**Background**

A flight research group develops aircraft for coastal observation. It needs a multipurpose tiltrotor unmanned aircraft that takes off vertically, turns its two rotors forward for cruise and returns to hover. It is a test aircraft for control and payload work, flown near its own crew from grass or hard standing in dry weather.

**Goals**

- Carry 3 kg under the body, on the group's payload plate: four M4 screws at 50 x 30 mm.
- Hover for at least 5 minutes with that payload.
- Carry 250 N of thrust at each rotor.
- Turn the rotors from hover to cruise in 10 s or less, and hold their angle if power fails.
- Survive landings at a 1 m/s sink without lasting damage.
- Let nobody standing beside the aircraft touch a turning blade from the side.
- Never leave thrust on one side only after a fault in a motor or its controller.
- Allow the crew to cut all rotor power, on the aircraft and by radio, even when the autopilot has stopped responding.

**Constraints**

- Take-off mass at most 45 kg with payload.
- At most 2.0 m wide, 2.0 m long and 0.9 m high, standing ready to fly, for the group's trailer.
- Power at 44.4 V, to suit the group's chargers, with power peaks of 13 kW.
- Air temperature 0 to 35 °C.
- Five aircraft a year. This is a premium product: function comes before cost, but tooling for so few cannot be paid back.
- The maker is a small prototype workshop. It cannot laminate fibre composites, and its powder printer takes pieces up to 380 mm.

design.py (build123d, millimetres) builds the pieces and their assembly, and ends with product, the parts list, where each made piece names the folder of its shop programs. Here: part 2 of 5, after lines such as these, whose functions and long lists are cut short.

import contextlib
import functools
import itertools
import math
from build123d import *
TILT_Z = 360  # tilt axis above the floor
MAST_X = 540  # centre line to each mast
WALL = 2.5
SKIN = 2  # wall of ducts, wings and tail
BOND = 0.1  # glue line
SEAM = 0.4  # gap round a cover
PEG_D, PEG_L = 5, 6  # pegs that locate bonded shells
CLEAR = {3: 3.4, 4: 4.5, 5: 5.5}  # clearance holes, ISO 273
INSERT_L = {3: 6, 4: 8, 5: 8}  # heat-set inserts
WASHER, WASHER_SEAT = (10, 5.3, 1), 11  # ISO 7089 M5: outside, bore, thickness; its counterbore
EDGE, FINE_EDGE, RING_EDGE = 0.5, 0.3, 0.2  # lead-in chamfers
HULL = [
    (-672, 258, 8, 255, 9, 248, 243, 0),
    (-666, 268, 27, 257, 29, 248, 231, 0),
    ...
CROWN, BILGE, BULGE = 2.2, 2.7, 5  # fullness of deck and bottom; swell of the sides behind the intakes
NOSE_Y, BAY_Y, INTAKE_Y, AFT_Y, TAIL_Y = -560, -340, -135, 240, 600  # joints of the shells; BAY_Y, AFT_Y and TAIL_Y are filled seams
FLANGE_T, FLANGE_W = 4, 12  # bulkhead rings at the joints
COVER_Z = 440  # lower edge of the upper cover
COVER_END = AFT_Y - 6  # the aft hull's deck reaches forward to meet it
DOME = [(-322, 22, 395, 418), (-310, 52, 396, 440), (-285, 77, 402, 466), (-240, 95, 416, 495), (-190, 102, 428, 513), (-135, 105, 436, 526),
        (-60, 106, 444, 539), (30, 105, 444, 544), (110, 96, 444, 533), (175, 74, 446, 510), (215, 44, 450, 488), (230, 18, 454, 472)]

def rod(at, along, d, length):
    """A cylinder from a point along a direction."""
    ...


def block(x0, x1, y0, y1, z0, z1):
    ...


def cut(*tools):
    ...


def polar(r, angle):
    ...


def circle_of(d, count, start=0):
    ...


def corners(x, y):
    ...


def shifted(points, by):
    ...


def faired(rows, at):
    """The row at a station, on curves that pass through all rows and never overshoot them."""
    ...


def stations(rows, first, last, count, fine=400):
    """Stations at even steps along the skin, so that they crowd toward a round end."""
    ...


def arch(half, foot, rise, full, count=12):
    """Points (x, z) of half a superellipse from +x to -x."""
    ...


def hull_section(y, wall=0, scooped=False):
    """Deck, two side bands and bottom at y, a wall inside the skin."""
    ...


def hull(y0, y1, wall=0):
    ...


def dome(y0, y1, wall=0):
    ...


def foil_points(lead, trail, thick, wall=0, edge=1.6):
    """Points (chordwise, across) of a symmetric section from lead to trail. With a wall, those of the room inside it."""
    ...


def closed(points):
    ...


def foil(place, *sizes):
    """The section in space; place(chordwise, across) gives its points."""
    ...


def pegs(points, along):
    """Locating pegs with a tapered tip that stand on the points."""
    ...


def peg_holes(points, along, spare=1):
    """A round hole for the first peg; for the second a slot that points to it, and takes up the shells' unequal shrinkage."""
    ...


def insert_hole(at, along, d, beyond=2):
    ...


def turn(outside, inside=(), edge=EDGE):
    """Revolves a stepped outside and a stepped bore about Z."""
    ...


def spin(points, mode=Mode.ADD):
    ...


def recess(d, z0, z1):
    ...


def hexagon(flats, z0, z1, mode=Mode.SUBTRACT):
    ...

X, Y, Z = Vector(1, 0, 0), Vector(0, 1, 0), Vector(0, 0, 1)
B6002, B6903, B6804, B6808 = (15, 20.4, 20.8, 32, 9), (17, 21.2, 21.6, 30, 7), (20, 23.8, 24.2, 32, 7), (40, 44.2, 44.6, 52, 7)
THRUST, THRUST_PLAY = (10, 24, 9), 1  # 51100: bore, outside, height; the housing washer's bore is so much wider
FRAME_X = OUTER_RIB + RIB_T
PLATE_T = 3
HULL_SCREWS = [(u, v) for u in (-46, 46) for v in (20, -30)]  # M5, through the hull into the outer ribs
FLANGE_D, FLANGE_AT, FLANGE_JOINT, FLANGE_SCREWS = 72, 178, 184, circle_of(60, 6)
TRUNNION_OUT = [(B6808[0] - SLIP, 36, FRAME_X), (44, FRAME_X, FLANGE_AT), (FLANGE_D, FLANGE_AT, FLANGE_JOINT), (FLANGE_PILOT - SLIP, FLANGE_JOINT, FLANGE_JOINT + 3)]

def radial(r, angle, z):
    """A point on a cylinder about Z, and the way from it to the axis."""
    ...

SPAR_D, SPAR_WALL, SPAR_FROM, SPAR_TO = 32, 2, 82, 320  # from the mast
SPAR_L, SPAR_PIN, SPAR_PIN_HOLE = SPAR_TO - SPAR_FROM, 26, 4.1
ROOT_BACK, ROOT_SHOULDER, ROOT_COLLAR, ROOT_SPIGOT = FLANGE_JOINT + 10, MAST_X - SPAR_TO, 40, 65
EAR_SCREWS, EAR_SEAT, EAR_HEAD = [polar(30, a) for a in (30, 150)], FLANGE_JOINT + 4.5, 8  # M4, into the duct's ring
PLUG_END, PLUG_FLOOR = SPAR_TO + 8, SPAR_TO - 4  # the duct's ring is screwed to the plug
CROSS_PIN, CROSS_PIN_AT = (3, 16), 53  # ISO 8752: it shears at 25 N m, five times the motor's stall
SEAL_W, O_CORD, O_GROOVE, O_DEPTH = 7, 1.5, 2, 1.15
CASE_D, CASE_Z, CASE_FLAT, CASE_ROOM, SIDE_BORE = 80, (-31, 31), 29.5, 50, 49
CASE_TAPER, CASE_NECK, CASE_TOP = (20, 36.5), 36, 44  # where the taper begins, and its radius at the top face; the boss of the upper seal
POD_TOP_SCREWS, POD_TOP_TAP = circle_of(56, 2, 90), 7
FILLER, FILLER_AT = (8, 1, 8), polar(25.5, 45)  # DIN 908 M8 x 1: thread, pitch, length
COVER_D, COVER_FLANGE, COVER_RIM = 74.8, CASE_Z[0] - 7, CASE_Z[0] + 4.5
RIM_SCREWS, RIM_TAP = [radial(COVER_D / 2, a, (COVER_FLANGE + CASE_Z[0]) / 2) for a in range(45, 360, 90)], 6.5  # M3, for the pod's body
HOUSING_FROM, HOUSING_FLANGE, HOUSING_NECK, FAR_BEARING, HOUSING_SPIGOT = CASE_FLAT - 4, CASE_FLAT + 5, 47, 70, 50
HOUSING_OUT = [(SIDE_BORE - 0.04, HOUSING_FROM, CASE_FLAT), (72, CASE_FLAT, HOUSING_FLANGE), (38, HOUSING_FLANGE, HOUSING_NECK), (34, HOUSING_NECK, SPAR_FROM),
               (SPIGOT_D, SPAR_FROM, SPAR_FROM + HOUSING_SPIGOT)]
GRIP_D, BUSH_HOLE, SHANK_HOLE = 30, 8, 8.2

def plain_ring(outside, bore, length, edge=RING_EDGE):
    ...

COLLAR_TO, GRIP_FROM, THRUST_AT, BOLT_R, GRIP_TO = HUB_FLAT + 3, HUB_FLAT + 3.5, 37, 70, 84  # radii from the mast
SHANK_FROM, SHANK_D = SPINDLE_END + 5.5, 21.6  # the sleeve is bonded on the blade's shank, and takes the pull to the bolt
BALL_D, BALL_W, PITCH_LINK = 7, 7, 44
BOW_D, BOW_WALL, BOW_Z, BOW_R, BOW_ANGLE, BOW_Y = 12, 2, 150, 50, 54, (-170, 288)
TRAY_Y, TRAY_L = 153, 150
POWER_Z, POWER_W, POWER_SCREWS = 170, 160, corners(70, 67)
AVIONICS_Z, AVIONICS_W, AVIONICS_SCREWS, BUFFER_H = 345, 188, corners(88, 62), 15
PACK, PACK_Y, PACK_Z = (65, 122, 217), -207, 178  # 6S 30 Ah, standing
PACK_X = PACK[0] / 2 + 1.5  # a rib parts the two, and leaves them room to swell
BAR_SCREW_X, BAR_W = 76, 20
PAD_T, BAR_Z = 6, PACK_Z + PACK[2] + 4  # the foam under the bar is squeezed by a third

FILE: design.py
def make_battery_bar():
    with BuildPart() as bar:
        with BuildSketch():
            RectangleRounded(2 * BAR_SCREW_X + 12, BAR_W, 5)
            with Locations((BAR_SCREW_X, 0), (-BAR_SCREW_X, 0)):
                Circle(CLEAR[4] / 2, mode=Mode.SUBTRACT)
        extrude(amount=PLATE_T)
    return bar.part


FAN_Y, FAN_BORE, FAN_FOOT = 797, 285, 402
FAN_SCREW_R, FAN_MOTOR_SCREWS, FAN_SHAFT_HOLE = 151, circle_of(25, 4), 10
FAN_ARM, FAN_CROSS_T, FAN_HUB, FAN_PAD, FAN_SEAT = 6.5, 15, 36, 10, FAN_FOOT + 4  # deep arms, let into the ring: the motor's first resonance lies above its top speed
FAN_SCREWS = circle_of(2 * FAN_SCREW_R, 4, 45)


def fan_cross_blank():
    with BuildSketch() as blank:
        Circle(FAN_HUB / 2)
        for angle in (45, 135):
            Rectangle(2 * FAN_SCREW_R, FAN_ARM, rotation=angle)
        with Locations(*FAN_SCREWS):
            Circle(FAN_PAD / 2)
        fillet(blank.vertices().filter_by(lambda v: math.hypot(v.X, v.Y) < FAN_SCREW_R), 5)
    return blank.sketch


def make_fan_cross():
    with BuildPart() as cross:
        extrude(fan_cross_blank(), FAN_CROSS_T, dir=Z)
        with Locations((0, 0, FAN_CROSS_T)):
            Hole(FAN_SHAFT_HOLE / 2)
            with Locations(*FAN_MOTOR_SCREWS, *FAN_SCREWS):
                Hole(CLEAR[3] / 2)
    return cross.part


# ---------------------------------------------------------------- fuselage shells
POST_D, HEAD_BORE, POST_L = 10, 6.4, 7  # posts of the M3 cover screws
NOSE_SCREWS = [(way * x, -571, z, up) for x, z, up in ((29, 321, 1), (40, 198, -1)) for way in (1, -1)]  # x, y, joint height, side of the head
CANOPY_POSTS = [Vector(way * x, y, z) for x, y, z in ((48, -280, 444), (82, -160, 477)) for way in (1, -1)]
MAGNET, MAGNET_POST = (10, 4), 15  # four pairs of 22 N against 26 N of suction; half of each upper one enters the lower post
THUMB_NOTCH, THUMB_D = (-90, -190, 446), 16
COVER_SCREWS = [(way * x, y, COVER_Z, 1) for x, y in ((110, -112), (110, 84), (101, 218)) for way in (1, -1)]
COVER_POST = 11
COVER_HOLES = (4.2, 7, 11)  # hole, head bore, post: cover and hull differ by up to 1 between the furthest screws
LENS_Z, LENS_D, CAMERA_Y, CAMERA_SCREW_X = 253, 24, -640, 18
ANTENNA_AT, ANTENNA_SCREW_X = (0, -112, 535), 12
CLAMP_X, CLAMP_SCREW_Y, CLAMP_W, CLAMP_T, CLAMP_SEAT = 40, 16, 16, 22, 16
CLAMP_BORE, LINER_T = 18, 3.5  # the clamps squeeze their rubber by a seventh, and let the whole bow bend
SADDLE_POCKET, SADDLE_DRAIN = (70, 24.5, 20), 10  # half sizes and depth of the pocket under a saddle; the gap in its walls that drains the battery bay
SADDLE_WEB_Z, WEB_DRAIN_Y, WEB_DRAIN = (170, 220), 317, 4  # a cross web takes the rear saddle's load into the hull's sides; a hole drains the belly behind it
TAIL_LAP, TAIL_INSET = 12, 6  # the boom's spigot is bonded into the tail: its length, and its step from the skin
LAP_SCREWS = [(way * 30, TAIL_Y + TAIL_LAP / 2, z, up) for z, up in ((452.2, 1), (402.5, -1)) for way in (1, -1)]  # they back the glue: x, y, seat of the head, its side
HULL_PAD_X = 130  # seat of the frame screws' washers
LOOM_HOLE, LOOM_D = (68, 295), 12  # y, z of a duct's socket; holes that pass a servo plug
PANEL_HOLE, SOCKET_PAD = 16.2, (136.5, 141)
JOINT_SCREWS = {y: [(way * x, y, z) for x, z in places for way in (1, -1)] for y, places in ((INTAKE_Y, ((91, 428), (119, 234))), (AFT_Y, ((102, 418), (113, 243))))}
LUG_D, LUG_SEAT = 14, 8  # four M5 screws back the glue in each joint between the lift frame and the packs or the skids
LUG_HOLE = 6.6  # under a washer; two sintered shells differ by up to 0.9 between a peg and the furthest screw
LATCH_AT = (0, INTAKE_Y - 5.5, 514, 1)  # the canopy's screw, ahead of the antenna
LIP_Z = (341, 435)  # the rounded lip of each intake
PITOT_Z, AIR_DATA_AT = 234, (0, -532, 196)  # a flush port under the lens; the compass lies 290 ahead of the nearest power lead
FUSE_AT, FUSE_SCREWS, SHELF = (0, INTAKE_Y + 13, 388), [(-20, 0), (20, 0)], (30, 25, 6)  # half width, depth, thickness
BAR_NUT_Z = BAR_Z - 9  # seat of the nuts under the bar's ledges
COOLER, COOLER_BORE, COOLER_FLANGE, COOLER_SCREWS = (120, 25), 115.6, 4, corners(52.5, 52.5)  # axial fan 120 x 25 under the motor
HATCH, HATCH_Z, HATCH_WAY, COOLER_SEAT = (73, 66), 160, 61.5, 152  # belly hatch: half sizes, top, half the opening, seat of the fan's screws
HATCH_SCREWS = [(x, y, HATCH_Z, -1) for x, y in corners(67, 35)]
PAYLOAD_Y, PAYLOAD_Z = -107, 143  # a payload here keeps the centre of gravity behind the masts, so that the tail fan always lifts
PAYLOAD_SCREWS = shifted(corners(25, 15), (0, PAYLOAD_Y))
GUARD_Z, LEAD_SLOT = 315, ((0, 420), (120, 18))
GRILLE_Y, GRILLE_T, GRILLE_SLOT, GRILLE_PITCH, GRILLE_Z = INTAKE_Y + 16, 3, 8, 10, (342, 426)  # guard in each intake
ARMING_AT, SWITCH_AT, SWITCH_BUSH = (-104, -530, 261), (-139, 130, 300), 12  # the arming plug is on the nose, away from the ducts; its current goes and returns in one lead, which spares the compass
STAB_Z = 438
FIN = [(452, 535, 1053, 32), (530, 784, 1052, 28), (800, 925, 1030, 14)]  # z, leading edge, trailing edge, thickness
TAIL_END = 975


def hull_pegs(y):
    _, _, _, xw, zw, belly, _ = faired(HULL, y)
    line = arch(xw - FLANGE_W / 2 - 1, zw, belly + FLANGE_W / 2 + 1 - zw, BILGE)
    return [(line[k][0], y, line[k][1]) for k in (3, 9)]


def hollow_hull(y0, y1):
    """A length of the fuselage with a bulkhead ring at each end. Both faces of the wall pass through the same stations."""
    add(hull(y0, y1))
    cut(hull(y0, y1, WALL) & block(-200, 200, y0 + FLANGE_T, y1 - FLANGE_T, 100, 600))
    for y, way in ((y0, 1), (y1, -1)):
        opening = Face(hull_section(y, FLANGE_W, y1 <= INTAKE_Y)).moved(Pos(0, -way, 0))
        cut(Solid.extrude(opening, (0, way * (FLANGE_T + 1.5), 0)))


def add_within(limit, *features):
    """Bosses and webs, trimmed so that they end inside the wall."""
    for feature in features:
        add((feature & limit).solids())


def cover_posts(limit, screws, length=POST_L, hole=CLEAR[3], head_bore=HEAD_BORE, post=POST_D):
    add_within(limit, *(rod((x, y, z), Z * up, post, 30) for x, y, z, up in screws))
    cut(*(rod((x, y, z + up * length), Z * up, head_bore, 30).fuse(rod((x, y, z), Z * up, hole, 30)) for x, y, z, up in screws))


def panel_hole(spot, hole):
    """What is cut from a boss in the starboard side for a socket or a switch."""
    return rod(Vector(spot) + X * 15, -X, hole, 30).fuse(rod(Vector(spot) + X * 6, -X, 20.5, 30))


def cover_inserts(screws):
    cut(*(insert_hole((x, y, z), Z * -up, 3) for x, y, z, up in screws))


def joint_lugs(limit, y, way, tapped_side):
    """Lugs behind the bulkhead ring at y, for the screws or for their inserts."""
    length = INSERT_L[5] + 4 if tapped_side else LUG_SEAT
    for x, _, z in JOINT_SCREWS[y]:
        add_within(limit, block(x, math.copysign(150, x), y, y + way * length, z - LUG_D / 2, z + LUG_D / 2))
        add(rod((x, y, z), Y * way, LUG_D, length))
        cut(insert_hole((x, y, z), Y * way, 5, 4) if tapped_side else rod((x, y, z), Y * way, LUG_HOLE, length))


def bow_saddle(y):
    half_x, half_y, depth = SADDLE_POCKET
    with BuildSketch(Plane.XY.offset(BOW_Z)) as pad:
        with Locations((0, y)):
            RectangleRounded(124, 50, 12)
    extrude(pad.sketch, 24)
    cut(block(-half_x, half_x, y - half_y, y + half_y, BOW_Z - depth, BOW_Z), rod((-100, y, BOW_Z), X, CLAMP_BORE, 200))
    cut(*(insert_hole((x, y + dy, BOW_Z), Z, 5) for x, dy in corners(CLAMP_X, CLAMP_SCREW_Y)))


def pocket_walls(y):
    """They join a sunken saddle to the belly."""
    half_x, half_y, depth = SADDLE_POCKET
    return [block(way * SADDLE_DRAIN / 2, way * (half_x + WALL), y - half_y - WALL, y + half_y + WALL, BOW_Z - depth, BOW_Z + WALL) for way in (1, -1)]


def boom_end(inset, length):
    """The boom's last section, so far inside the skin, drawn out aft."""
    return Solid.extrude(Face(hull_section(TAIL_Y, inset)), Y * length)


def fin_body(wall=0, first=0, last=3):
    return Solid.make_loft([foil(lambda c, t: (t, c, z), lead, trail, thick, wall) for z, lead, trail, thick in FIN[first:last]], True)


def make_nose_cap():
    with BuildPart() as cap:
        add(hull(HULL[0][0], NOSE_Y - SEAM))
        cut(Solid.make_loft([hull_section(y, WALL, True) for y in stations(HULL, CAMERA_Y, NOSE_Y + 1, 8)]))
        cover_posts(hull(CAMERA_Y, NOSE_Y - SEAM, WALL / 2), NOSE_SCREWS)
        cut(rod((0, CAMERA_Y, LENS_Z), -Y, LENS_D + 0.4, 50), *(rod((way * CAMERA_SCREW_X, CAMERA_Y, LENS_Z), -Y, 2.3, 9) for way in (1, -1)))
        cut(rod((0, CAMERA_Y, PITOT_Z), -Y, 2.5, 50).fuse(rod((0, CAMERA_Y, PITOT_Z), -Y, 4.2, 8)))
    return cap.part


def make_fore_hull():
    with BuildPart() as shell:
        hollow_hull(NOSE_Y, BAY_Y)
        for x, y, z, up in NOSE_SCREWS:  # tongues under the nose cap
            add(block(x - 5, x + 5, y - 5, NOSE_Y + FLANGE_T, z, z - up * 10))
            add(block(x - 5, x + 5, NOSE_Y, NOSE_Y + FLANGE_T, z, z + up * 7))
        cover_inserts(NOSE_SCREWS)
        _, y, z = AIR_DATA_AT
        add_within(hull(NOSE_Y + 1, BAY_Y - 1, WALL / 2), block(-16, 16, y - 16, y + 16, 150, z), rod(Vector(ARMING_AT) + X * 14, -X, 26, 30))
        cut(panel_hole(ARMING_AT, PANEL_HOLE))
        add(pegs(hull_pegs(BAY_Y), Y))
    return shell.part


def make_battery_hull():
    inside, w, l = hull(BAY_Y + 1, INTAKE_Y - 1, WALL / 2), PACK_X + PACK[0] / 2, PACK[1]
    with BuildPart() as shell:
        hollow_hull(BAY_Y, INTAKE_Y)
        with BuildSketch(Plane.XZ.offset(-INTAKE_Y)) as guard:  # between the packs and the drive, open to air and leads
            add(Plane.XZ.offset(-INTAKE_Y).to_local_coords(Face(hull_section(INTAKE_Y, FLANGE_W - 3, True))))
            with Locations((0, GUARD_Z)), GridLocations(17, 62, 11, 3):
                SlotOverall(54, GRILLE_SLOT, rotation=90, mode=Mode.SUBTRACT)
            with Locations(LEAD_SLOT[0]):
                SlotOverall(*LEAD_SLOT[1], mode=Mode.SUBTRACT)
        extrude(guard.sketch, WALL, dir=-Y)
        half, depth, thick = SHELF
        add(block(-half, half, INTAKE_Y - WALL, INTAKE_Y + depth, FUSE_AT[2] - thick, FUSE_AT[2]))
        with BuildSketch() as gusset:
            Polygon((INTAKE_Y - 1, FUSE_AT[2] - 28), (INTAKE_Y + depth, FUSE_AT[2] - thick), (INTAKE_Y + depth, FUSE_AT[2]), (INTAKE_Y - 1, FUSE_AT[2]), align=None)
        add([across(way * (half - WALL), way * (half + 4), gusset.sketch) for way in (1, -1)])
        cut(*(rod(Vector(FUSE_AT) + Vector(spot), -Z, CLEAR[3], thick) for spot in FUSE_SCREWS))
        joint_lugs(inside, INTAKE_Y, -1, False)
        fence = block(-w - 3.5, w + 3.5, PACK_Y - l / 2 - 3.5, PACK_Y + l / 2 + 3.5, PACK_Z - 1, PACK_Z + 40)
        add_within(inside, block(-120, 120, PACK_Y - l / 2 - 3.5, PACK_Y + l / 2 + 3.5, PACK_Z - 5, PACK_Z).fuse(fence))
        add_within(inside, *(block(way * (w + 3), way * 130, PACK_Y - 9, PACK_Y + 9, BAR_Z - 14, BAR_Z) for way in (1, -1)))
        add([rod(p, -Z, MAGNET_POST, p.Z - faired(HULL, p.Y)[2] - 8) for p in CANOPY_POSTS])
        cut(*(block(way * (w - PACK[0] - 0.5), way * (w + 0.5), PACK_Y - l / 2 - 0.5, PACK_Y + l / 2 + 0.5, PACK_Z, PACK_Z + 60) for way in (1, -1)))
        cut(block(-w - 4, w + 4, PACK_Y - l / 2 - 3, PACK_Y + l / 2 + 3, BAR_Z + 1, 500).fuse(block(-w - 18, w + 18, PACK_Y - 12, PACK_Y + 12, BAR_Z, 500)))
        with BuildSketch(Plane.XY.offset(BAR_NUT_Z)) as nuts:
            with Locations((BAR_SCREW_X, PACK_Y), (-BAR_SCREW_X, PACK_Y)):
                RegularPolygon(7 / 2 + BOND, 6, major_radius=False)
        extrude(nuts.sketch, -6, mode=Mode.SUBTRACT)
        cut(*(rod((way * BAR_SCREW_X, PACK_Y, BAR_Z), -Z, CLEAR[4], BAR_Z - BAR_NUT_Z) for way in (1, -1)))
        cut(*(rod(p, -Z, MAGNET[0] + 0.3, 1.5 * MAGNET[1]) for p in CANOPY_POSTS))
        add_within(inside, rod((-100, BOW_Y[0], BOW_Z), X, CLAMP_BORE + 2 * WALL, 200), *pocket_walls(BOW_Y[0]))
        bow_saddle(BOW_Y[0])
        cut(*peg_holes(hull_pegs(BAY_Y), Y))
        cut(*(rod(p, -Y, PEG_D + BOND, FLANGE_T) for p in hull_pegs(INTAKE_Y)))  # for steel pins
    return shell.part


def make_canopy():
    with BuildPart() as canopy:
        add(dome(DOME[0][0], INTAKE_Y - SEAM))
        cut(dome(DOME[0][0] + 6, INTAKE_Y - SEAM + 1, WALL))
        add_within(dome(DOME[0][0] + 4, INTAKE_Y - 2, WALL / 2), *(rod(p, Z, MAGNET_POST, 40) for p in CANOPY_POSTS))
        cut(*(rod(p, Z, MAGNET[0] + BOND, MAGNET[1] / 2) for p in CANOPY_POSTS))
        cover_posts(dome(DOME[0][0] + 4, INTAKE_Y - 2 * SEAM, WALL / 2), [LATCH_AT])
        cut(hull(BAY_Y, INTAKE_Y).moved(Pos(0, 0, SEAM)))
        cut(rod(THUMB_NOTCH, -X, THUMB_D, 20))
    return canopy.part


def intake_side(z, depth):
    """Where the side lies at the intakes, with a scoop so deep."""
    _, xs, zs, xw, zw, _, _ = faired(HULL, INTAKE_Y)
    return xs + (xw - xs) * (zs - z) / (zs - zw) - depth * (1 - (2 * (zs - z) / (zs - zw) - 1) ** 2)


def intake_lip(way):
    low, high = LIP_Z
    sections = []
    for k in range(7):
        z, rise = low + (high - low) * k / 6, 1 + 4 * math.sin(math.pi * k / 6) ** 0.5
        outer, inner = (way * (intake_side(z, -BULGE) - inset) for inset in (0.4, FLANGE_W - 1.4))
        ends = [(outer, INTAKE_Y + 0.2, z), (inner, INTAKE_Y + 0.2, z)]
        sections.append(Wire([Edge.make_three_point_arc(ends[0], ((outer + inner) / 2, INTAKE_Y + 0.2 - rise, z), ends[1]), Edge.make_line(*ends[::-1])]))
    return Solid.make_loft(sections)


def intake_throat(way):
    """A short duct behind a scoop that ends in a grille: its body, and what is cut from it."""
    side, dip = intake_side, faired(HULL, INTAKE_Y)[-1]
    levels = lambda low, high: [low + (high - low) * k / 10 for k in range(11)]

    def prism(points, y0, y1):
        return Solid.extrude(Face(Wire.make_polygon([(way * x, y0, z) for x, z in points])), (0, y1 - y0, 0))

    low, high = GRILLE_Z
    body = prism([(side(z, dip) - WALL, z) for z in levels(low - 10, high + 10)] + [(160, high + 10), (160, low - 10)], INTAKE_Y, GRILLE_Y + GRILLE_T)
    mouth = [(side(z, dip), z) for z in levels(low, high)] + [(side(z, -BULGE) - FLANGE_W + 1, z) for z in levels(high, low)]
    slots = [block(-200, 200, GRILLE_Y - 1, GRILLE_Y + 9, z, z + GRILLE_SLOT) for z in range(low + 3, high - GRILLE_SLOT, GRILLE_PITCH)]
    return body, [prism(mouth, INTAKE_Y - 1, GRILLE_Y), *(prism(mouth, GRILLE_Y - 1, GRILLE_Y + GRILLE_T + 1) & slot for slot in slots)]


def make_mid_hull():
    inside = hull(INTAKE_Y + 1, AFT_Y - 1, WALL / 2)
    with BuildPart() as shell:
        hollow_hull(INTAKE_Y, AFT_Y)
        cut(block(-200, 200, INTAKE_Y - 1, AFT_Y + 1, COVER_Z, 600))
        add_within(inside, *(block(x - math.copysign(6, x), math.copysign(150, x), y - 6, y + 6, z - 11, z) for x, y, z, _ in COVER_SCREWS))
        add_within(inside, *(rod((way * FRAME_X, u, TILT_Z + v), X * way, 18, 40) for way in (1, -1) for u, v in HULL_SCREWS))
        add_within(inside, *(rod((x, TRAY_Y + y, POWER_Z), -Z, 12, 40) for x, y in POWER_SCREWS))
        add_within(inside, *(block(x - math.copysign(7, x), math.copysign(150, x), TRAY_Y + y - 8, TRAY_Y + y + 8, AVIONICS_Z - BUFFER_H - 14, AVIONICS_Z - BUFFER_H) for x, y in AVIONICS_SCREWS))
        add_within(inside, rod(Vector(SWITCH_AT) + X * 14, -X, 26, 30))
        add([rod((way * SOCKET_PAD[0], *LOOM_HOLE), X * way, 24, SOCKET_PAD[1] - SOCKET_PAD[0]) for way in (1, -1)])
        add_within(inside, block(-HATCH[0] - 6, HATCH[0] + 6, -HATCH[1] - 4, HATCH[1] + 4, 100, HATCH_Z + 10), block(-34, 34, PAYLOAD_Y - 22, PAYLOAD_Y + 22, 100, PAYLOAD_Z + 12))
        cut(block(-HATCH[0], HATCH[0], -HATCH[1], HATCH[1], 100, HATCH_Z).fuse(block(-HATCH_WAY, HATCH_WAY, -HATCH_WAY, HATCH_WAY, 100, HATCH_Z + 20)))
        cut(*(insert_hole((x, y, PAYLOAD_Z), Z, 4).fuse(rod((x, y, PAYLOAD_Z), -Z, 10, 10)) for x, y in PAYLOAD_SCREWS))
        for way in (1, -1):
            throat, openings = intake_throat(way)
            add_within(inside, throat)
            cut(*openings)
            add(intake_lip(way))
        joint_lugs(inside, INTAKE_Y, 1, True)
        joint_lugs(inside, AFT_Y, -1, False)
        cover_inserts(COVER_SCREWS + HATCH_SCREWS)
        cut(*(insert_hole((x, TRAY_Y + y, POWER_Z), -Z, 4) for x, y in POWER_SCREWS), *(insert_hole((x, TRAY_Y + y, AVIONICS_Z - BUFFER_H), -Z, 4, 4) for x, y in AVIONICS_SCREWS))
        for way in (1, -1):
            cut(rod((way * FRAME_X, 0, TILT_Z), X * way, TRUNNION_OUT[1][0] + 3, 40))
            cut(rod((way * FRAME_X, *LOOM_HOLE), X * way, PANEL_HOLE, 40).fuse(rod((way * SOCKET_PAD[0], *LOOM_HOLE), X * -way, 23, 5)))
            cut(*(rod((way * FRAME_X, u, TILT_Z + v), X * way, CLEAR[5], 40).fuse(rod((way * HULL_PAD_X, u, TILT_Z + v), X * way, WASHER_SEAT, 20)) for u, v in HULL_SCREWS))
        cut(panel_hole(SWITCH_AT, SWITCH_BUSH + 0.2))
        cut(*peg_holes(hull_pegs(INTAKE_Y), Y), *peg_holes(hull_pegs(AFT_Y), -Y))
    return shell.part


def make_belly_hatch():  # it carries the cooling fan and opens the way to the motor's bolts
    x, y = (half - SEAM for half in HATCH)
    with BuildPart() as hatch:
        add(hull(INTAKE_Y, AFT_Y))
        add(block(-x, x, -y, y, 100, HATCH_Z), mode=Mode.INTERSECT)
        cut(rod((0, 0, 100), Z, COOLER_BORE, 100) & hull(INTAKE_Y + 1, AFT_Y - 1, 4))
        with BuildSketch(Plane.XY.offset(100)):
            with GridLocations(GRILLE_PITCH, 57, 11, 2):
                Rectangle(GRILLE_SLOT - 0.5, 53)
            Circle(COOLER_BORE / 2 - 1, mode=Mode.INTERSECT)
        extrude(amount=100, mode=Mode.SUBTRACT)
        cut(*(rod((x, y, 100), Z, CLEAR[3], 100).fuse(rod((x, y, z - POST_L), -Z, HEAD_BORE, 30)) for x, y, z, _ in HATCH_SCREWS))
        cut(*(rod((x, y, 100), Z, CLEAR[4], 100).fuse(rod((x, y, COOLER_SEAT), -Z, 8, 30)) for x, y in COOLER_SCREWS))
    return hatch.part


def make_upper_cover():
    x, y, z = ANTENNA_AT
    with BuildPart() as cover:
        add(hull(INTAKE_Y + SEAM, COVER_END - SEAM))
        add(dome(INTAKE_Y + 2 * SEAM, DOME[-1][0]))
        cut(hull(INTAKE_Y + 1e-3, AFT_Y, WALL))
        cut(dome(INTAKE_Y + 3, DOME[-1][0] - 8, WALL))
        cut(block(-200, 200, INTAKE_Y - 1, AFT_Y + 1, 100, COVER_Z))
        cover_posts(hull(INTAKE_Y + 1, AFT_Y - 1, WALL / 2), COVER_SCREWS, COVER_POST, *COVER_HOLES)
        add(rod(ANTENNA_AT, -Z, 34, 12))
        _, latch_y, latch_z, _ = LATCH_AT  # a tongue under the canopy
        add([block(-5, 5, latch_y - 5, INTAKE_Y + 3, latch_z - 9, latch_z), block(-5, 5, INTAKE_Y + 2 * SEAM, INTAKE_Y + 3, latch_z, latch_z + 5)])
        cover_inserts([LATCH_AT])
        cut(rod(ANTENNA_AT, -Z, 8, 12), *(rod((x + way * ANTENNA_SCREW_X, y, z), -Z, CLEAR[3], 12) for way in (1, -1)))
    return cover.part


def make_aft_hull():
    inside = hull(AFT_Y + 1, TAIL_Y - 1, WALL / 2)
    with BuildPart() as shell:
        hollow_hull(AFT_Y, TAIL_Y)
        lip = Face(hull_section(AFT_Y, 0.2)).cut(Face(hull_section(AFT_Y, WALL + 0.2))).face()
        add_within(block(-200, 200, COVER_END, TAIL_Y, COVER_Z + BOND, 600), Solid.extrude(lip, (0, COVER_END - AFT_Y, 0)))
        add((fin_body(0, 0, 2) & block(-30, 30, 500, TAIL_Y, STAB_Z + 19.5, 600)).solids())
        bow_saddle(BOW_Y[1])
        add_within(inside, block(-200, 200, BOW_Y[1] - FLANGE_T / 2, BOW_Y[1] + FLANGE_T / 2, *SADDLE_WEB_Z))
        cut(rod((0, WEB_DRAIN_Y, BOW_Z), Z, WEB_DRAIN, 30))
        joint_lugs(inside, AFT_Y, 1, True)
        with BuildSketch(Plane.XY.offset(170)):  # vents for the cooling air
            with Locations((0, 385)), GridLocations(14, 20, 7, 4):
                SlotOverall(14, 8, rotation=90)
        extrude(amount=130, mode=Mode.SUBTRACT)
        add(pegs(hull_pegs(AFT_Y), -Y))
        add(boom_end(TAIL_INSET, TAIL_LAP).cut(boom_end(FLANGE_W - 1, TAIL_LAP)))
        cut(*(rod((x, y, z), Z * -up, 2.3, 14) for x, y, z, up in LAP_SCREWS))  # drilled through the tail's holes once the glue has set
    return shell.part


def make_bow_clamp():
    with BuildPart() as clamp:
        with BuildSketch():
            RectangleRounded(CLAMP_W, 2 * CLAMP_SCREW_Y + CLAMP_W, 4)
        extrude(amount=-CLAMP_T)
        cut(rod((-CLAMP_W, 0, 0), X, CLAMP_BORE, 2 * CLAMP_W))
        with Locations(Plane((0, 0, -CLAMP_T), z_dir=-Z, x_dir=X)), GridLocations(0, 2 * CLAMP_SCREW_Y, 1, 2):
            CounterBoreHole(CLEAR[5] / 2, WASHER_SEAT / 2, CLAMP_T - CLAMP_SEAT, CLAMP_T)
    return clamp.part


# ---------------------------------------------------------------- flaps and elevators: X along the hinge, Z upstream, the link on the -Y side at x = 0
SURFACE_LINK, HORN_R, HORN_X = 40, 26, (BALL_W / 2, BALL_W / 2 + 4)
SERVO_X, SERVO_Z, SERVO_T, SERVO_LUGS = (9, 44), (32, 62), 10, [(26.5, 28.5), (26.5, 65.5)]  # thin wing servo 35 x 30 x 10
LUG_T, BAY, BAY_SEAT, SERVO_LEAD_X = 2, (-4, 50, 21, 72), 7, 38  # servo bay
PIN_D, PIN_L, LUG_W, END_GAP = 4, 24, 8, 0.5


def servo_bay():
    """What is cut from a wing for its servo, the horn and the cover."""
    pocket = block(HORN_X[0] - 1, SERVO_X[1] + 0.5, -SERVO_T / 2 - 0.3, 30, SERVO_Z[0] - 0.3, SERVO_Z[1] + 0.3)
    ears = [block(x - 5, x + 5, -LUG_T / 2, 30, z - 4.5, z + 4.5).fuse(rod((x, 0, z), -Y, 1.7, 7)) for x, z in SERVO_LUGS]
    slot = block(HORN_X[0] - 1, HORN_X[1] + 1, -30, 30, SURFACE_LINK - 14, SURFACE_LINK + 14)
    return pocket.fuse(*ears, slot, block(*BAY[:2], SERVO_T / 2 + 0.5, 30, *BAY[2:]), rod((SERVO_LEAD_X, 0, SERVO_Z[1]), Z, SERVO_T, 15))


def servo_cover(skin):
    with BuildPart() as cover:
        add(skin)
        add(block(BAY[0] + SEAM, BAY[1] - SEAM, SERVO_T / 2 + 0.5, 30, BAY[2] + SEAM, BAY[3] - SEAM), mode=Mode.INTERSECT)
        add([rod((x, LUG_T / 2, z), Y, 6.4, SERVO_T / 2) for x, z in SERVO_LUGS])
        cut(*(rod((x, 0, z), Y, 2.5, 30).fuse(rod((x, BAY_SEAT, z), Y, 4.8, 30)) for x, z in SERVO_LUGS))
    return cover.part


def across(x0, x1, sketch):
    """A section drawn in (y, z), extruded from x0 to x1."""
    return Solid.extrude((Plane.YZ.offset(min(x0, x1)) * sketch).face(), (abs(x1 - x0), 0, 0))


def surface_section(nose, chord):
    with BuildSketch() as section:
        with BuildLine():
            start = polar(nose, -math.degrees(math.asin(nose / chord)))
            ThreePointArc(start, (0, nose), (-start[0], start[1]))
            Polyline((-start[0], start[1]), (-0.8, -chord), (0.8, -chord), start)
        make_face()
    return section.sketch


def hinge_cove(x0, x1, nose):
    """What is cut from a wing for the surface that turns between x0 and x1."""
    room = block(x0, x1, -40, 40, -200, 0.45 * nose).fuse(rod((min(x0, x1), 0, 0), X, 2 * nose + 1.4, abs(x1 - x0)))
    return room.fuse(block(HORN_X[0] - 1, HORN_X[1] + 1, -40, -nose / 3, 0, 13))


def add_horn():
    with BuildSketch(Plane.YZ.offset(HORN_X[0])) as horn:
        with Locations((-HORN_R, 0)):
            Circle(4.5)
        Polygon((-HORN_R, -4.5), (0, -16), (0, 4.5), (-HORN_R, 4.5), align=None)
    extrude(horn.sketch, HORN_X[1] - HORN_X[0], dir=X)
    cut(rod((0, -HORN_R, 0), X, 3.1, 10))


# ---------------------------------------------------------------- tail
STAB = [(60, 603, TAIL_END, 42), (175, 652, TAIL_END, 34), (445, 775, 897, 18)]  # x, leading edge, trailing edge, thickness
STAB_SWEEP = math.degrees(math.atan2(STAB[1][2] - STAB[2][2], STAB[2][0] - STAB[1][0]))
ELEVATOR_CHORD, ELEVATOR_NOSE, ELEVATOR_SPAN, ELEVATOR_LINK = 50, 6, (26, 282), 105  # along the hinge
STAB_PEGS = [(STAB[1][0], y, STAB_Z) for y in (685, 880)]
FIN_PEGS = [(0, y, FIN[1][0]) for y in (815, 950)]
FAN_LIP = [(FAN_BORE / 2, 450), (146, 461), (156, 467), (166, 464), (172, 455)]
FIN_ARCH = [(652, 440), (700, 478), (905, 484), (942, 462), (942, 440)]
STAB_LOOM_Y, FAN_LOOM_Z = 815, 430
TAIL_SPAR, SPAR_SOCKET, SPAR_RIB = (12, 1, 150), 40, 12  # a bonded tube carries each panel and the fin: diameter, wall, length
STAB_SPAR, FIN_SPAR = Vector(STAB[1][0] - SPAR_SOCKET, 735, STAB_Z), Vector(0, 880, FIN[1][0] - SPAR_SOCKET)  # their roots
TIP_CAP, TIP_RISE = 26, 7  # the stabilizer's tips swell upward


def stab_body(rows, wall=0):
    return Solid.make_loft([foil(lambda c, t: (x, c, STAB_Z + t), lead, trail, thick, wall) for x, lead, trail, thick in rows], True)


def stab_row(x, hand=1):
    a, b = STAB[1:] if x >= STAB[1][0] else STAB[:2]
    return (hand * x, *(p + (q - p) * (x - a[0]) / (b[0] - a[0]) for p, q in zip(a[1:], b[1:])))


def elevator_frame(hand):
    c, s = polar(1, STAB_SWEEP)
    along, upstream = Vector(hand * c, -s, 0), Vector(-hand * s, -c, 0)
    return Plane(Vector(hand * STAB[1][0], TAIL_END, STAB_Z) + upstream * ELEVATOR_CHORD + along * ELEVATOR_LINK, x_dir=along * hand, z_dir=upstream).location


def elevator_ends(hand):
    return [hand * (s - ELEVATOR_LINK) for s in ELEVATOR_SPAN]


def stab_spar(hand):
    return Vector(hand * STAB_SPAR.X, STAB_SPAR.Y, STAB_SPAR.Z), X * hand


def spar_seat(root, along):
    return rod(root, along, TAIL_SPAR[0] + 2 * BOND, TAIL_SPAR[2] + 0.5)


def spar_rib(root, along):
    """What stays solid in a hollow panel round the spar's far end."""
    return rod(root + along * (TAIL_SPAR[2] - SPAR_RIB + 3), along, 34, SPAR_RIB)


def make_tail_spar():
    d, wall, length = TAIL_SPAR
    with BuildPart() as spar:
        with BuildSketch():
            Circle(d / 2)
            Circle(d / 2 - wall, mode=Mode.SUBTRACT)
        extrude(amount=length)
    return spar.part


def fan_arm(r, z=0):
    """A point over the front starboard arm of the fan cross."""
    return Vector(*polar(r, 225), z) + Y * FAN_Y


def fan_ring(wall=0):
    with BuildPart() as ring:
        with BuildSketch(Plane.XZ):
            with BuildLine():
                if wall:
                    Polyline((FAN_BORE / 2 + wall, FAN_FOOT + 10), (FAN_BORE / 2 + wall, 450), (149, 459), (157, 463), (168, 455), (159, FAN_FOOT + 10), close=True)
                else:
                    lip = Spline(*FAN_LIP)
                    Polyline(lip @ 1, (159, FAN_FOOT), (FAN_BORE / 2, FAN_FOOT), lip @ 0)
            make_face()
        revolve(axis=Axis.Z)
    return ring.part.moved(Pos(0, FAN_Y, 0))


def make_tail_centre():
    rows = [stab_row(STAB[1][0], -1), stab_row(STAB[0][0], -1), *STAB[:2]]
    inner = [stab_row(STAB[1][0] - FLANGE_T, -1), *rows[1:3], stab_row(STAB[1][0] - FLANGE_T)]
    with BuildPart() as tail:
        add(stab_body(rows))
        add(hull(TAIL_Y, HULL[-1][0]))
        cut(rod((0, FAN_Y, 380), Z, FAN_BORE + 8, 100))
        add(fan_ring())
        with BuildSketch(Plane.YZ) as arch_cut:
            Polygon(*FIN_ARCH, align=None)
        bridge = (fin_body(0, 0, 2) & block(-30, 30, TAIL_Y, TAIL_END, STAB_Z + 19.5, 600)).cut(Solid.extrude(arch_cut.sketch.face().moved(Pos(-30, 0, 0)), (60, 0, 0)))
        add(bridge.solids())
        cut(*stab_body(inner, SKIN).cut(rod((0, FAN_Y, 380), Z, FAN_BORE + 20, 100), block(-200, 200, 500, TAIL_Y + TAIL_LAP + WALL, 380, 500)).solids())
        cut(fan_ring(SKIN))
        cut(boom_end(FLANGE_W + 2, 24))
        socket = TAIL_INSET - 2 * BOND
        cut(boom_end(socket, TAIL_LAP + 0.5))
        cut(Solid.make_loft([hull_section(TAIL_Y, socket + depth).moved(Pos(0, EDGE + depth, 0)) for depth in (-2 * EDGE, EDGE)], True))  # lead-in
        add([rod((x, FAN_Y + y, FAN_SEAT), Z, POST_D, 11) for x, y in FAN_SCREWS])
        with BuildSketch(Plane((0, FAN_Y, FAN_SEAT))) as pockets:
            offset(fan_cross_blank(), 2 * BOND)
        extrude(pockets.sketch, -FAN_CROSS_T, mode=Mode.SUBTRACT)
        cut(*(insert_hole((x, FAN_Y + y, FAN_SEAT), Z, 3) for x, y in FAN_SCREWS))
        cut(rod(fan_arm(FAN_BORE / 2 - 1, FAN_LOOM_Z), fan_arm(1) - fan_arm(0), LOOM_D, 40) & rod((0, FAN_Y, 380), Z, 2 * FAN_LIP[-1][0], 100))
        for hand in (1, -1):
            root, along = stab_spar(hand)
            add(rod(root - along * 2, along, TAIL_SPAR[0] + 2 * WALL, SPAR_SOCKET))
            add(pegs([(hand * x, y, z) for x, y, z in STAB_PEGS], X * hand))
            cut(rod((hand * STAB[1][0], STAB_LOOM_Y, STAB_Z), X * -hand, LOOM_D, 12), spar_seat(root, along))
        add(pegs(FIN_PEGS, Z))
        cut(spar_seat(FIN_SPAR, Z))
        cut(*(rod((x, y, z), Z * -up, 3.2, 6).fuse(rod((x, y, z), Z * up, 6, 8)) for x, y, z, up in LAP_SCREWS))
    return tail.part


def make_fin():
    z, lead, trail, thick = FIN[1]
    with BuildPart() as fin:
        add(fin_body())
        cut(block(-30, 30, 500, TAIL_END, 400, z))
        room = [foil(lambda c, t: (t, c, h), *(p + (q - p) * (h - z) / (FIN[2][0] - z) for p, q in zip(FIN[1][1:], FIN[2][1:])), SKIN) for h in (z + FLANGE_T, FIN[2][0] - FLANGE_T)]
        cut(*Solid.make_loft(room, True).cut(spar_rib(FIN_SPAR, Z)).solids())
        cut(spar_seat(FIN_SPAR, Z), *peg_holes(FIN_PEGS, Z), *(rod((0, y, z), Z, 14, FLANGE_T + 1) for y in (850, 910)))
    return fin.part


def stab_tip(hand):
    x, lead, trail, thick = stab_row(STAB[2][0], hand)
    start = stab_row(STAB[2][0] - TIP_CAP, hand)
    return Solid.make_loft([foil(lambda c, t: (start[0], c, STAB_Z + t), start[1] + 2, start[2] - 40, start[3] - 2),
                            foil(lambda c, t: (x, c, STAB_Z + TIP_RISE / 2 + 0.5 + t), lead + 1, trail - 40, thick + TIP_RISE - 1)], True)


def stabilizer(hand):
    frame, (a, b) = elevator_frame(hand), elevator_ends(hand)
    with BuildPart() as panel:
        add(stab_body([stab_row(STAB[1][0], hand), stab_row(STAB[2][0], hand)]))
        add(stab_tip(hand))
        room = stab_body([stab_row(STAB[1][0] + FLANGE_T, hand), stab_row(STAB[2][0] - FLANGE_T, hand)], SKIN)
        cut(*room.cut(frame * block(-400, 400, -40, 40, -200, 16).fuse(block(BAY[0] - 3, BAY[1] + 3, -40, 40, 0, BAY[3] + 3)), spar_rib(*stab_spar(hand))).solids())
        cut(frame * servo_bay(), frame * hinge_cove(a - hand * END_GAP, b + hand * END_GAP, ELEVATOR_NOSE))
        cut(frame * rod((-400, 0, 0), X, PIN_D + 0.3, 800), spar_seat(*stab_spar(hand)))
        cut(*peg_holes([(hand * x, y, z) for x, y, z in STAB_PEGS], X * hand), rod((hand * STAB[1][0], STAB_LOOM_Y, STAB_Z), X * hand, LOOM_D, FLANGE_T + 1))
    return panel.part


def make_port_stabilizer():
    return stabilizer(1)


def make_starboard_stabilizer():
    return stabilizer(-1)

def elevator(hand):
    a, b = elevator_ends(hand)
    with BuildPart() as surface:
        add(across(a, b, surface_section(ELEVATOR_NOSE, ELEVATOR_CHORD)))
        add_horn()
        cut(rod((a, 0, 0), X * hand, PIN_D + BOND, PIN_L - LUG_W), rod((b, 0, 0), X * -hand, PIN_D + BOND, PIN_L - LUG_W))
    return surface.part


def make_port_elevator():
    return elevator(1)


def make_starboard_elevator():
    return elevator(-1)


def elevator_servo_cover(hand):
    return servo_cover(elevator_frame(hand).inverse() * stab_body([stab_row(STAB[1][0], hand), stab_row(STAB[2][0], hand)]))


def make_port_servo_cover():
    return elevator_servo_cover(1)


def make_starboard_servo_cover():
    return elevator_servo_cover(-1)


# ---------------------------------------------------------------- duct: the origin is where the tilt axis meets the mast
DUCT_R, DUCT_FOOT, TIP_GAP = 320, -15, 3
LIP = [(DUCT_R, 76), (322, 91), (329, 101), (338, 104), (346, 99), (350, 86), (349, 70)]
DUCT_BACK = [(349, 70), (344, 32), (335, DUCT_FOOT), (329, -97)]  # outside, over the Y fairing
RELIEF = 1.5  # the lip and the fairing stand out this far
DUCT_ROOM = [(322, -9), (322, 76), (324, 90), (330, 99), (338, 101.5), (344, 97), (347.5, 86), (345, 69), (340, 32), (332, -9)]
FAIRING = [(78, 70), (56, 62), (38, 35), (22, -10), (11, -60), (6.5, -97)]  # half width, z
SKIRT = [(48, DUCT_FOOT), (32, -24), (19, -48), (11.5, -76), (8, -97)]
DUCT_PEGS = [(333, 80), (330, 40)]  # radius, z
STRUT_Z, STRUT_T, STRUT_SCREWS = (10, -95), 14, (-16, -62)
TENON_Z, TENON_L, TENON_W = -60, 38, 7  # of a strut in the pod
STRUT_NOTCH = (50, -88)  # at the root of its trailing edge
STRUT_SEAT = 327
POD = [(CASE_D / 2, CASE_Z[0]), (40.6, -60), (41, -110), (41, -172)]
POD_TOP, POD_RIM = (33, 45), (0.7, 39)  # radius and height of the top; depth and height of the step under its rim
POD_TAIL = [(41, -172), (39.5, -208), (32, -250), (18, -279), (0, -288)]
POD_SCREW_R, POD_SCREW_Z, POD_SCREW_ANGLES, POD_LAP = 40.5, -164, (55, 125), 15
POD_TOP_SEAT, POD_BODY_SEAT = CASE_Z[1] + 10, CASE_D / 2 - 0.3  # of their screws
WING = [(0, 22), (11, 17.5), (17.5, 6), (19, -10), (18, -45), (12.8, -98)]  # half thickness, z
HINGE_Z, FLAP_CHORD, FLAP_NOSE, FLAP_SPAN, LINK_X = -98, 117, 11.5, (43, 328), 182
WING_LOOM_Z, CHANNEL_Z = -52, -23
LOOM_GROMMET = (LOOM_D, FLAP_SPAN[1] - DUCT_R + 4, 5, 16)  # it grips the loom at the inner wing's end: hole, wall, bore, flange
EAR_D, EAR_FOOT, EAR_END, NEST = 50, -20, 337, 45  # the ring's ears straddle the spars' ends, so that it lifts off when its screws are out
PLUG_SEAT = PLUG_END + 4.5


def duct_segment(start):
    """A quarter of the ring from the start angle, down to the fairing's tip, with the lip standing out."""
    with BuildPart() as segment:
        with BuildSketch(Plane.XZ.rotated((0, 0, start))):
            with BuildLine():
                Spline(*LIP)
                Spline(*DUCT_BACK)
                Polyline(DUCT_BACK[-1], (DUCT_R, DUCT_BACK[-1][1]), LIP[0])
            make_face()
        revolve(axis=Axis.Z, revolution_arc=90)
    return segment.part


def duct_relief(start):
    with BuildPart() as layer:
        with BuildSketch(Plane.XZ.rotated((0, 0, start - 1))):
            with BuildLine():
                back = Spline(*((r - RELIEF, z) for r, z in DUCT_BACK))
                Polyline(back @ 1, (360, -100), (360, DUCT_BACK[0][1]), back @ 0)
            make_face()
        revolve(axis=Axis.Z, revolution_arc=92)
    return layer.part


def hollow_segment(start):
    with BuildSketch(Plane.XZ.rotated((0, 0, start + 3))) as room:
        Polygon(*DUCT_ROOM[::-1], align=None)
    revolve(room.sketch, Axis.Z, 84, mode=Mode.SUBTRACT)
    with BuildSketch(Plane.XZ.rotated((0, 0, start))) as way_out:  # for the powder
        with Locations((332, 60)):
            Circle(6)
    revolve(way_out.sketch, Axis.Z, 90, mode=Mode.SUBTRACT)


def front_view(line, top):
    """A prism through the front of the ring, from half an outline."""
    with BuildSketch(Plane.XZ.offset(200)) as view:
        with BuildLine():
            right, left = Spline(*line), Spline(*((-x, z) for x, z in line))
            Polyline(right @ 1, (line[-1][0], -110), (-line[-1][0], -110), left @ 1)
            Polyline(right @ 0, (line[0][0], top), (-line[0][0], top), left @ 0)
        make_face()
    return Solid.extrude(view.sketch.face(), (0, -200, 0))


def nested(segment):
    """A segment turned so that it fits the printer's square room."""
    with BuildPart() as laid:
        add(segment, rotation=(0, 0, NEST))
    return laid.part


def make_front_segment():  # also the rear one
    with BuildPart() as segment:
        add(duct_segment(225))
        cut(*duct_relief(225).cut(front_view(FAIRING, 120)).solids())
        cut(*block(-300, 300, -390, -210, -105, DUCT_FOOT).cut(front_view(SKIRT, 0)).solids())
        hollow_segment(225)
        for angle in (225, 315):
            cut(*peg_holes([(*polar(r, angle), z) for r, z in DUCT_PEGS], -Y, 3))
        cut(*(rod((0, -DUCT_R + 1, z), -Y, 3.2, 30).fuse(rod((0, -STRUT_SEAT, z), -Y, 6, 20)) for z in STRUT_SCREWS))
    return nested(segment.part)


def side_segment(inner):
    """The quarter round +X, with the ear that sits on a root fitting or on a spar's plug."""
    reach, ear, foot = (MAST_X - ROOT_BACK, FLANGE_D, EAR_FOOT) if inner else (EAR_END, EAR_D, DUCT_FOOT)
    saddle, end = (ROOT_COLLAR + 2 * BOND, reach) if inner else (SPAR_D + 2 * BOND, PLUG_END)
    with BuildPart() as segment:
        add(duct_segment(-45))
        cut(duct_relief(-45), block(200, 400, -300, 300, -105, DUCT_FOOT))
        hollow_segment(-45)
        add(rod((DUCT_R - 5, 0, 0), X, ear, reach - DUCT_R + 5).cut(rod((0, 0, -50), Z, 2 * DUCT_R, 100), block(300, 400, -50, 50, -50, foot)).solids())
        cut(rod((300, 0, 0), X, saddle, end - 300).fuse(block(300, end, -saddle / 2, saddle / 2, -50, 0)))
        if inner:
            cut(*(insert_hole((reach, y, z), -X, 4, 4) for y, z in EAR_SCREWS))
        else:
            cut(rod((end, 0, 0), X, CLEAR[5], 20).fuse(rod((PLUG_SEAT, 0, 0), X, WASHER_SEAT, 20)))
        for r, z in DUCT_PEGS:
            x, y = polar(r, 45)
            add([rod((x, way * (y - 4), z), Y * way, PEG_D, PEG_L + 4) for way in (1, -1)])
    return nested(segment.part)


def make_inner_segment():
    return side_segment(True)


def make_outer_segment():
    return side_segment(False)


@functools.cache
def pod_body(grow=0):
    with BuildPart() as pod:
        with BuildSketch(Plane.XZ):
            with BuildLine():
                side = ThreePointArc(*shifted(POD[:3], (grow, 0)))
                Polyline(side @ 1, *shifted(POD[3:], (grow, 0)), (0, POD[-1][1]), (0, POD[0][1]), side @ 0)
            make_face()
        revolve(axis=Axis.Z)
    return pod.part.solid()


def pod_room(gap):
    """What is cut from the root of a strut or a wing."""
    return pod_body(gap), rod((0, 0, CASE_Z[0]), Z, CASE_D + 2 * SEAM, 70)


def tenon(y0, y1, play=0):
    with BuildSketch(Plane.XZ.offset(-y0)) as section:
        with Locations((0, TENON_Z)):
            SlotOverall(TENON_L + 2 * play, TENON_W + 2 * play, rotation=90)
    return Solid.extrude(section.sketch.face(), (0, y1 - y0, 0))


def make_pod_body():
    with BuildPart() as pod:
        add(pod_body())
        cut(pod_body(-WALL))
        cut(rod((-50, 0, WING_LOOM_Z - 8), X, LOOM_D, 100).fuse(block(-50, 50, -LOOM_D / 2, LOOM_D / 2, WING_LOOM_Z - 8, 0)))  # open, so that it slides off past the leads
        cut(tenon(35, 50, BOND), tenon(-50, -35, BOND))
        for spot, inward in RIM_SCREWS:
            seat = Vector(spot) - Vector(inward) * (POD_BODY_SEAT - COVER_D / 2)
            cut(rod(seat, inward, CLEAR[3], 4).fuse(rod(seat, -Vector(inward), HEAD_BORE - 0.4, 2)))
        cut(*(rod(*radial(45, a, POD_SCREW_Z), 2.5, 10).fuse(rod(*radial(45, a, POD_SCREW_Z), 5.5, 45 - POD_SCREW_R)) for a in POD_SCREW_ANGLES))
    return pod.part


def make_pod_top():
    (r0, z0), (r1, z1), (step, rim) = (CASE_TAPER[1], CASE_Z[1]), POD_TOP, POD_RIM
    side, hole = r0 + (r1 - r0) * (rim - z0) / (z1 - z0), CASE_NECK / 2 + SEAM
    with BuildPart() as pod:
        spin([(r0, z0), (side, rim - 1), (side - step, rim - 1), (side - step, rim), (side, rim), (r1, z1 - 1), (r1 - 1, z1), (hole, z1), (hole, z1 - WALL),
              (r1 - WALL, z1 - WALL), (r0 - WALL - step, z0)])
        add([rod((x, y, z0), Z, POST_D - 1, z1 - 1 - z0) for x, y in POD_TOP_SCREWS])
        cut(*(rod((x, y, z0), Z, CLEAR[3], 20).fuse(rod((x, y, POD_TOP_SEAT), Z, HEAD_BORE, 5)) for x, y in POD_TOP_SCREWS))
    return pod.part


def make_pod_tail():
    r, z = POD_TAIL[0]
    with BuildPart() as cone:
        with BuildSketch(Plane.XZ):
            with BuildLine():
                Spline(*POD_TAIL, tangents=((0, -1), (-1, 0)))
                room = Spline((r - 7.5, z), (36.5, -208), (29.5, -249), (16, -277), (0, POD_TAIL[-1][1] + WALL), tangents=((0.2, -1), (-1, 0)))
                Line(POD_TAIL[-1], room @ 1)
                Polyline(POD_TAIL[0], (r - WALL - 0.2, z), (r - WALL - 0.2, z + POD_LAP - 1), (r - WALL - 1.2, z + POD_LAP), (r - 7.5, z + POD_LAP), room @ 0)
            make_face()
        revolve(axis=Axis.Z)
        cut(*(rod(*radial(45, a, POD_SCREW_Z), 1.7, 14) for a in POD_SCREW_ANGLES))
    return cone.part


def make_strut():  # along +Y from the pod to the ring
    section = lambda y, wall=0: Face(foil(lambda c, t: (t, y, c), *STRUT_Z, STRUT_T, wall, 5))
    with BuildPart() as strut:
        add(Solid.extrude(section(30), (0, DUCT_R, 0)))
        add(rod((0, 0, -120), Z, 2 * DUCT_R, 150), mode=Mode.INTERSECT)
        cut(Solid.extrude(section(46, SKIN), (0, DUCT_R - 62, 0)), *pod_room(BOND), block(-10, 10, 0, STRUT_NOTCH[0], -120, STRUT_NOTCH[1]))
        add(tenon(36, 44))
        cut(*(rod((0, 30, TENON_Z + dz), Y, 4.5, 18) for dz in (-9, 9)), *(rod((0, DUCT_R, z), -Y, 2.3, 12) for z in STRUT_SCREWS))
    return strut.part


def wing_section():
    with BuildSketch() as section:
        with BuildLine():
            skin = Spline(*((-t, z) for t, z in WING[:0:-1]), *WING)
            ThreePointArc(skin @ 1, (0, HINGE_Z - FLAP_NOSE), skin @ 0)
        make_face()
    return section.sketch


def flap_frame(hand):
    return Pos(hand * LINK_X, 0, HINGE_Z)


def flap_knuckles(hand):
    """Where the flap's nose begins and ends, from its link."""
    return [hand * (x - LINK_X) for x in (FLAP_SPAN[0] + LUG_W, FLAP_SPAN[1] - LUG_W)]


def wing(hand):
    frame, (a, b) = flap_frame(hand), flap_knuckles(hand)
    with BuildSketch() as room:
        Polygon((-16.5, -19), (-15.6, -45), (-12.6, -80), (12.6, -80), (15.6, -45), (16.5, -19), align=None)
    with BuildPart() as panel:
        add(across(hand * 30, hand * FLAP_SPAN[1], wing_section()))
        cut(*pod_room(SEAM), *block(-400, 400, -30, 30, EAR_FOOT - SEAM, 30).cut(rod((0, 0, -50), Z, 2 * DUCT_R - BOND, 100)).solids())
        cut(*across(hand * (HOUSING_NECK + 3), hand * (DUCT_R - 4), room.sketch).cut(frame * block(BAY[0] - 3, BAY[1] + 3, -30, 30, 0, BAY[3] - 1)).solids())
        cut(rod((0, 0, 0), X * hand, SPAR_D + 2 * BOND, 400), *(rod((0, 0, 0), X * hand, d + 2 * BOND, end + 2 * BOND) for d, _, end in HOUSING_OUT[2:4]))
        cut(block(0, hand * (HOUSING_NECK + 2 * BOND), -30, 30, -12, 30))
        cut(*(rod((hand * x, -30, 0), Y, EAR_HEAD, 60) for x in (SPAR_FROM + SPAR_PIN, SPAR_TO - SPAR_PIN)))
        cut(*(rod((hand * x, 0, WING_LOOM_Z), X * hand, LOOM_D, 24) for x in (30, 310)))
        cut(frame * servo_bay(), frame * hinge_cove(a - hand * END_GAP, b + hand * END_GAP, FLAP_NOSE), frame * rod((-400, 0, 0), X, PIN_D + 0.3, 800))
    return panel.part


def make_right_wing():
    return wing(1)


def make_left_wing():
    return wing(-1)


def make_flap_servo_cover():
    return servo_cover(across(-10, 60, wing_section()).moved(Pos(0, 0, -HINGE_Z)))


def flap(hand):
    (a, b), (root, tip) = flap_knuckles(hand), (hand * (x - LINK_X) for x in FLAP_SPAN)
    with BuildSketch() as room:
        Polygon((-9.2, 0), (-1.2, -88), (1.2, -88), (9.2, 0), (6, 7), (-6, 7), align=None)
    with BuildPart() as surface:
        add(across(root, tip, surface_section(FLAP_NOSE, FLAP_CHORD)))
        cut(block(root - hand, a, -20, 20, -FLAP_NOSE - 1.5, 20), block(b, tip + hand, -20, 20, -FLAP_NOSE - 1.5, 20))
        add_horn()
        cut(*across(a + hand * 20, b - hand * 20, room.sketch).solids())
        cut(rod((root, 0, -30), X * hand, 6, 32), rod((tip, 0, -30), X * -hand, 6, 32))  # for the powder
        cut(rod((a, 0, 0), X * hand, PIN_D + BOND, PIN_L - LUG_W), rod((b, 0, 0), X * -hand, PIN_D + BOND, PIN_L - LUG_W))
    return surface.part


def make_right_flap():
    return flap(1)


def make_left_flap():
    return flap(-1)


BLADE = [(104, 72, 13, 29), (130, 72, 10.5, 26), (190, 65, 7.5, 20), (255, 57, 5.5, 16), (322, 48, 4, 13)]  # radius, chord, thickness, angle
BLADE_NECK = [(GRIP_TO, 0), (86, 0.01), (88, 0.06), (91, 0.22), (95, 0.55), (99, 0.85), (BLADE[0][0], 1)]  # radius, share of the way from round to foil
BLADE_AXIS, CAMBER = 0.4, 0.03  # the pitch axis, near the centres of the sections, and the camber as shares of the chord
PRECONE = 1.5  # the blade rises so that its pull takes much of the thrust's moment off the grip


def blade_points(r, chord, thick, angle, hand, cone=PRECONE, share=1):
    """A section of a blade; at a share under 1 it is partly round."""
    (c, s), lift, points = polar(1, angle), (r - GRIP_TO) * math.tan(math.radians(cone)), []
    for k, (u, t) in enumerate(foil_points(0, chord, thick, 0, 1), -9):
        flat = Vector(BLADE_AXIS * chord - u, t + CAMBER * chord * (4 * u / chord * (1 - u / chord) - 0.8))
        forward, up, _ = flat * share + Vector(polar(SHANK_D / 2 - BOND, -19.6 * k)) * (1 - share)
        points.append((r, hand * (forward * c - up * s), lift + forward * s + up * c))
    return points


def blade_section(*sizes, **more):
    return closed(blade_points(*sizes, **more))


def blade(hand):  # along X
    with BuildPart() as body:
        add(Solid.make_loft([blade_section(*row, hand) for row in BLADE]))
        add(rod((0, 0, -60), Z, 2 * (DUCT_R - TIP_GAP), 120), mode=Mode.INTERSECT)
        add(Solid.make_loft([blade_section(r, *BLADE[0][1:], hand, share=share) for r, share in BLADE_NECK]))
        add(rod((SHANK_FROM, 0, 0), X, SHANK_D, GRIP_TO - SHANK_FROM))
        cut(rod((BOLT_R, 0, -30), Z, SHANK_HOLE, 60))
    return body.part


def make_port_blade():
    return blade(1)


def make_starboard_blade():
    return blade(-1)


# ---------------------------------------------------------------- standard parts
def make_cap_screw(d, length):  # ISO 4762
    head = {3: 5.5, 4: 7, 5: 8.5, 6: 10}[d]
    with BuildPart() as screw:
        spin([(0, -length), (0.38 * d, -length), (d / 2, 0.12 * d - length), (d / 2, 0), (head / 2, 0), (head / 2, 0.9 * d), (head / 2 - d / 10, d), (0, d)])
        hexagon({3: 2.5, 4: 3, 5: 4, 6: 5}[d], 0.45 * d, d)
    return screw.part


def make_bolt(length):  # ISO 4017 M5
    with BuildPart() as bolt:
        spin([(0, -length), (1.9, -length), (2.5, 0.6 - length), (2.5, 0), (0, 0)])
        hexagon(8, 0, 3.5, Mode.ADD)
    return bolt.part


def make_washer():
    return plain_ring(*WASHER, 0)


def make_button_screw(length, d=3):  # ISO 7380
    with BuildPart() as screw:
        spin([(0, -length), (0.38 * d, -length), (d / 2, 0.12 * d - length), (d / 2, 0), (0.95 * d, 0), (0.95 * d, d / 12), (0.87 * d, 0.22 * d), (0.43 * d, 0.55 * d), (0, 0.55 * d)])
        hexagon({3: 2, 4: 2.5}[d], 0.2 * d, 0.55 * d)
    return screw.part


def make_countersunk_screw(d, length):  # ISO 10642
    with BuildPart() as screw:
        spin([(0, -length), (0.4 * d, -length), (d / 2, 0.1 * d - length), (d / 2, -0.62 * d), (1.12 * d, 0), (0, 0)])
        hexagon(4, -0.44 * d, 0)
    return screw.part


def make_tapping_screw(d, length):
    head, height = 1.9 * d, 0.83 * d
    with BuildPart() as screw:
        spin([(0, -length), (d / 10, -length), (d / 2, 0.8 * d - length), (d / 2, 0), (head / 2, 0), (head / 2, 0.58 * height), (head / 3, height), (0, height)])
        cut(block(-d / 2, d / 2, -0.3, 0.3, height / 2, height).fuse(block(-0.3, 0.3, -d / 2, d / 2, height / 2, height)))
    return screw.part


def make_set_screw(d, length):  # ISO 4026
    with BuildPart() as screw:
        spin([(0, -length), (0.38 * d, -length), (d / 2, 0.12 * d - length), (d / 2, 0), (0, 0)])
        hexagon(d / 2, -0.39 * length, 0)
    return screw.part


def make_nut(d, flats, height, collar=0):
    with BuildPart() as nut:
        hexagon(flats, 0, height, Mode.ADD)
        if collar:
            add(rod((0, 0, height), Z, 0.9 * flats, collar))
        cut(rod((0, 0, 0), Z, d, height + collar))
    return nut.part


def make_insert(d):
    with BuildPart() as insert:
        turn([(d + 1, -INSERT_L[d], 0)], [(d, -INSERT_L[d], 0)], 0)
    return insert.part


def make_inner_ring(size):
    return plain_ring(size[1], size[0], size[4], 0.3)


def make_outer_ring(size):
    return plain_ring(size[3], size[2], size[4], 0.3)


def make_thrust_washer(bore, outside):
    return plain_ring(outside, bore, THRUST[2] / 2)


def make_shaft_seal(bore, outside):  # DIN 3760 A, the air side on z = 0
    r, h, w = bore / 2, (outside - bore) / 2, SEAL_W
    ring = [(0.93, 0), (1, 0.1), (1, 0.9), (0.93, 1), (0.76, 1), (0.72, 0.95), (0.72, 0.28)]
    lip = [(0.3, 0.28), (0.25, 0.42), (0.36, 0.8), (0.3, 0.95), (0.23, 0.95), (0, 0.72), (0.2, 0.28), (0.22, 0.05), (0.4, 0.05), (0.4, 0)]
    with BuildPart() as seal:
        spin([(r + a * h, b * w) for a, b in ring] + [(r + a * w, b * w) for a, b in lip])
    return seal.part


def make_sealing_cap():  # its closed side on z = 0
    with BuildPart() as cap:
        turn([(B6903[3], 0, SEAL_W)])
        recess(B6903[3] - 4, 2, SEAL_W)
    return cap.part


def make_filler_plug():  # DIN 908
    with BuildPart() as plug:
        turn([(FILLER[0], -FILLER[2], 0), (12, 0, 3)], edge=FINE_EDGE)
        hexagon(4, -1, 3)
    return plug.part


def make_sealing_ring():  # DIN 7603 A
    return plain_ring(11.5, FILLER[0] + 0.2, 1, 0)


def make_spring_pin():  # ISO 8752
    d, length = CROSS_PIN
    with BuildPart() as pin:
        turn([(d, 0, length)], [(0.6 * d, 0, length)], 0.2)
        cut(block(0, d, -0.1, 0.1, 0, length))
    return pin.part


def make_key(width, length):  # DIN 6885 A, its underside on z = 0
    with BuildPart() as key:
        with BuildSketch():
            SlotOverall(length, width)
        extrude(amount=width)
    return key.part


def make_circlip(outside, bore, thick, lugs):
    with BuildPart() as clip:
        with BuildSketch():
            Circle(outside / 2)
            Circle(bore / 2, mode=Mode.SUBTRACT)
            with Locations((lugs, 1.6), (lugs, -1.6)):
                Circle(1.3)
            Rectangle(outside, 0.8, align=(Align.MIN, Align.CENTER), mode=Mode.SUBTRACT)
        extrude(amount=thick)
    return clip.part


def make_o_ring(bore):
    with BuildPart() as ring:
        Torus((bore + O_CORD) / 2, O_CORD / 2)
    return ring.part


def make_pin(d, length):  # ISO 2338
    with BuildPart() as pin:
        turn([(d, 0, length)], edge=0.4)
    return pin.part
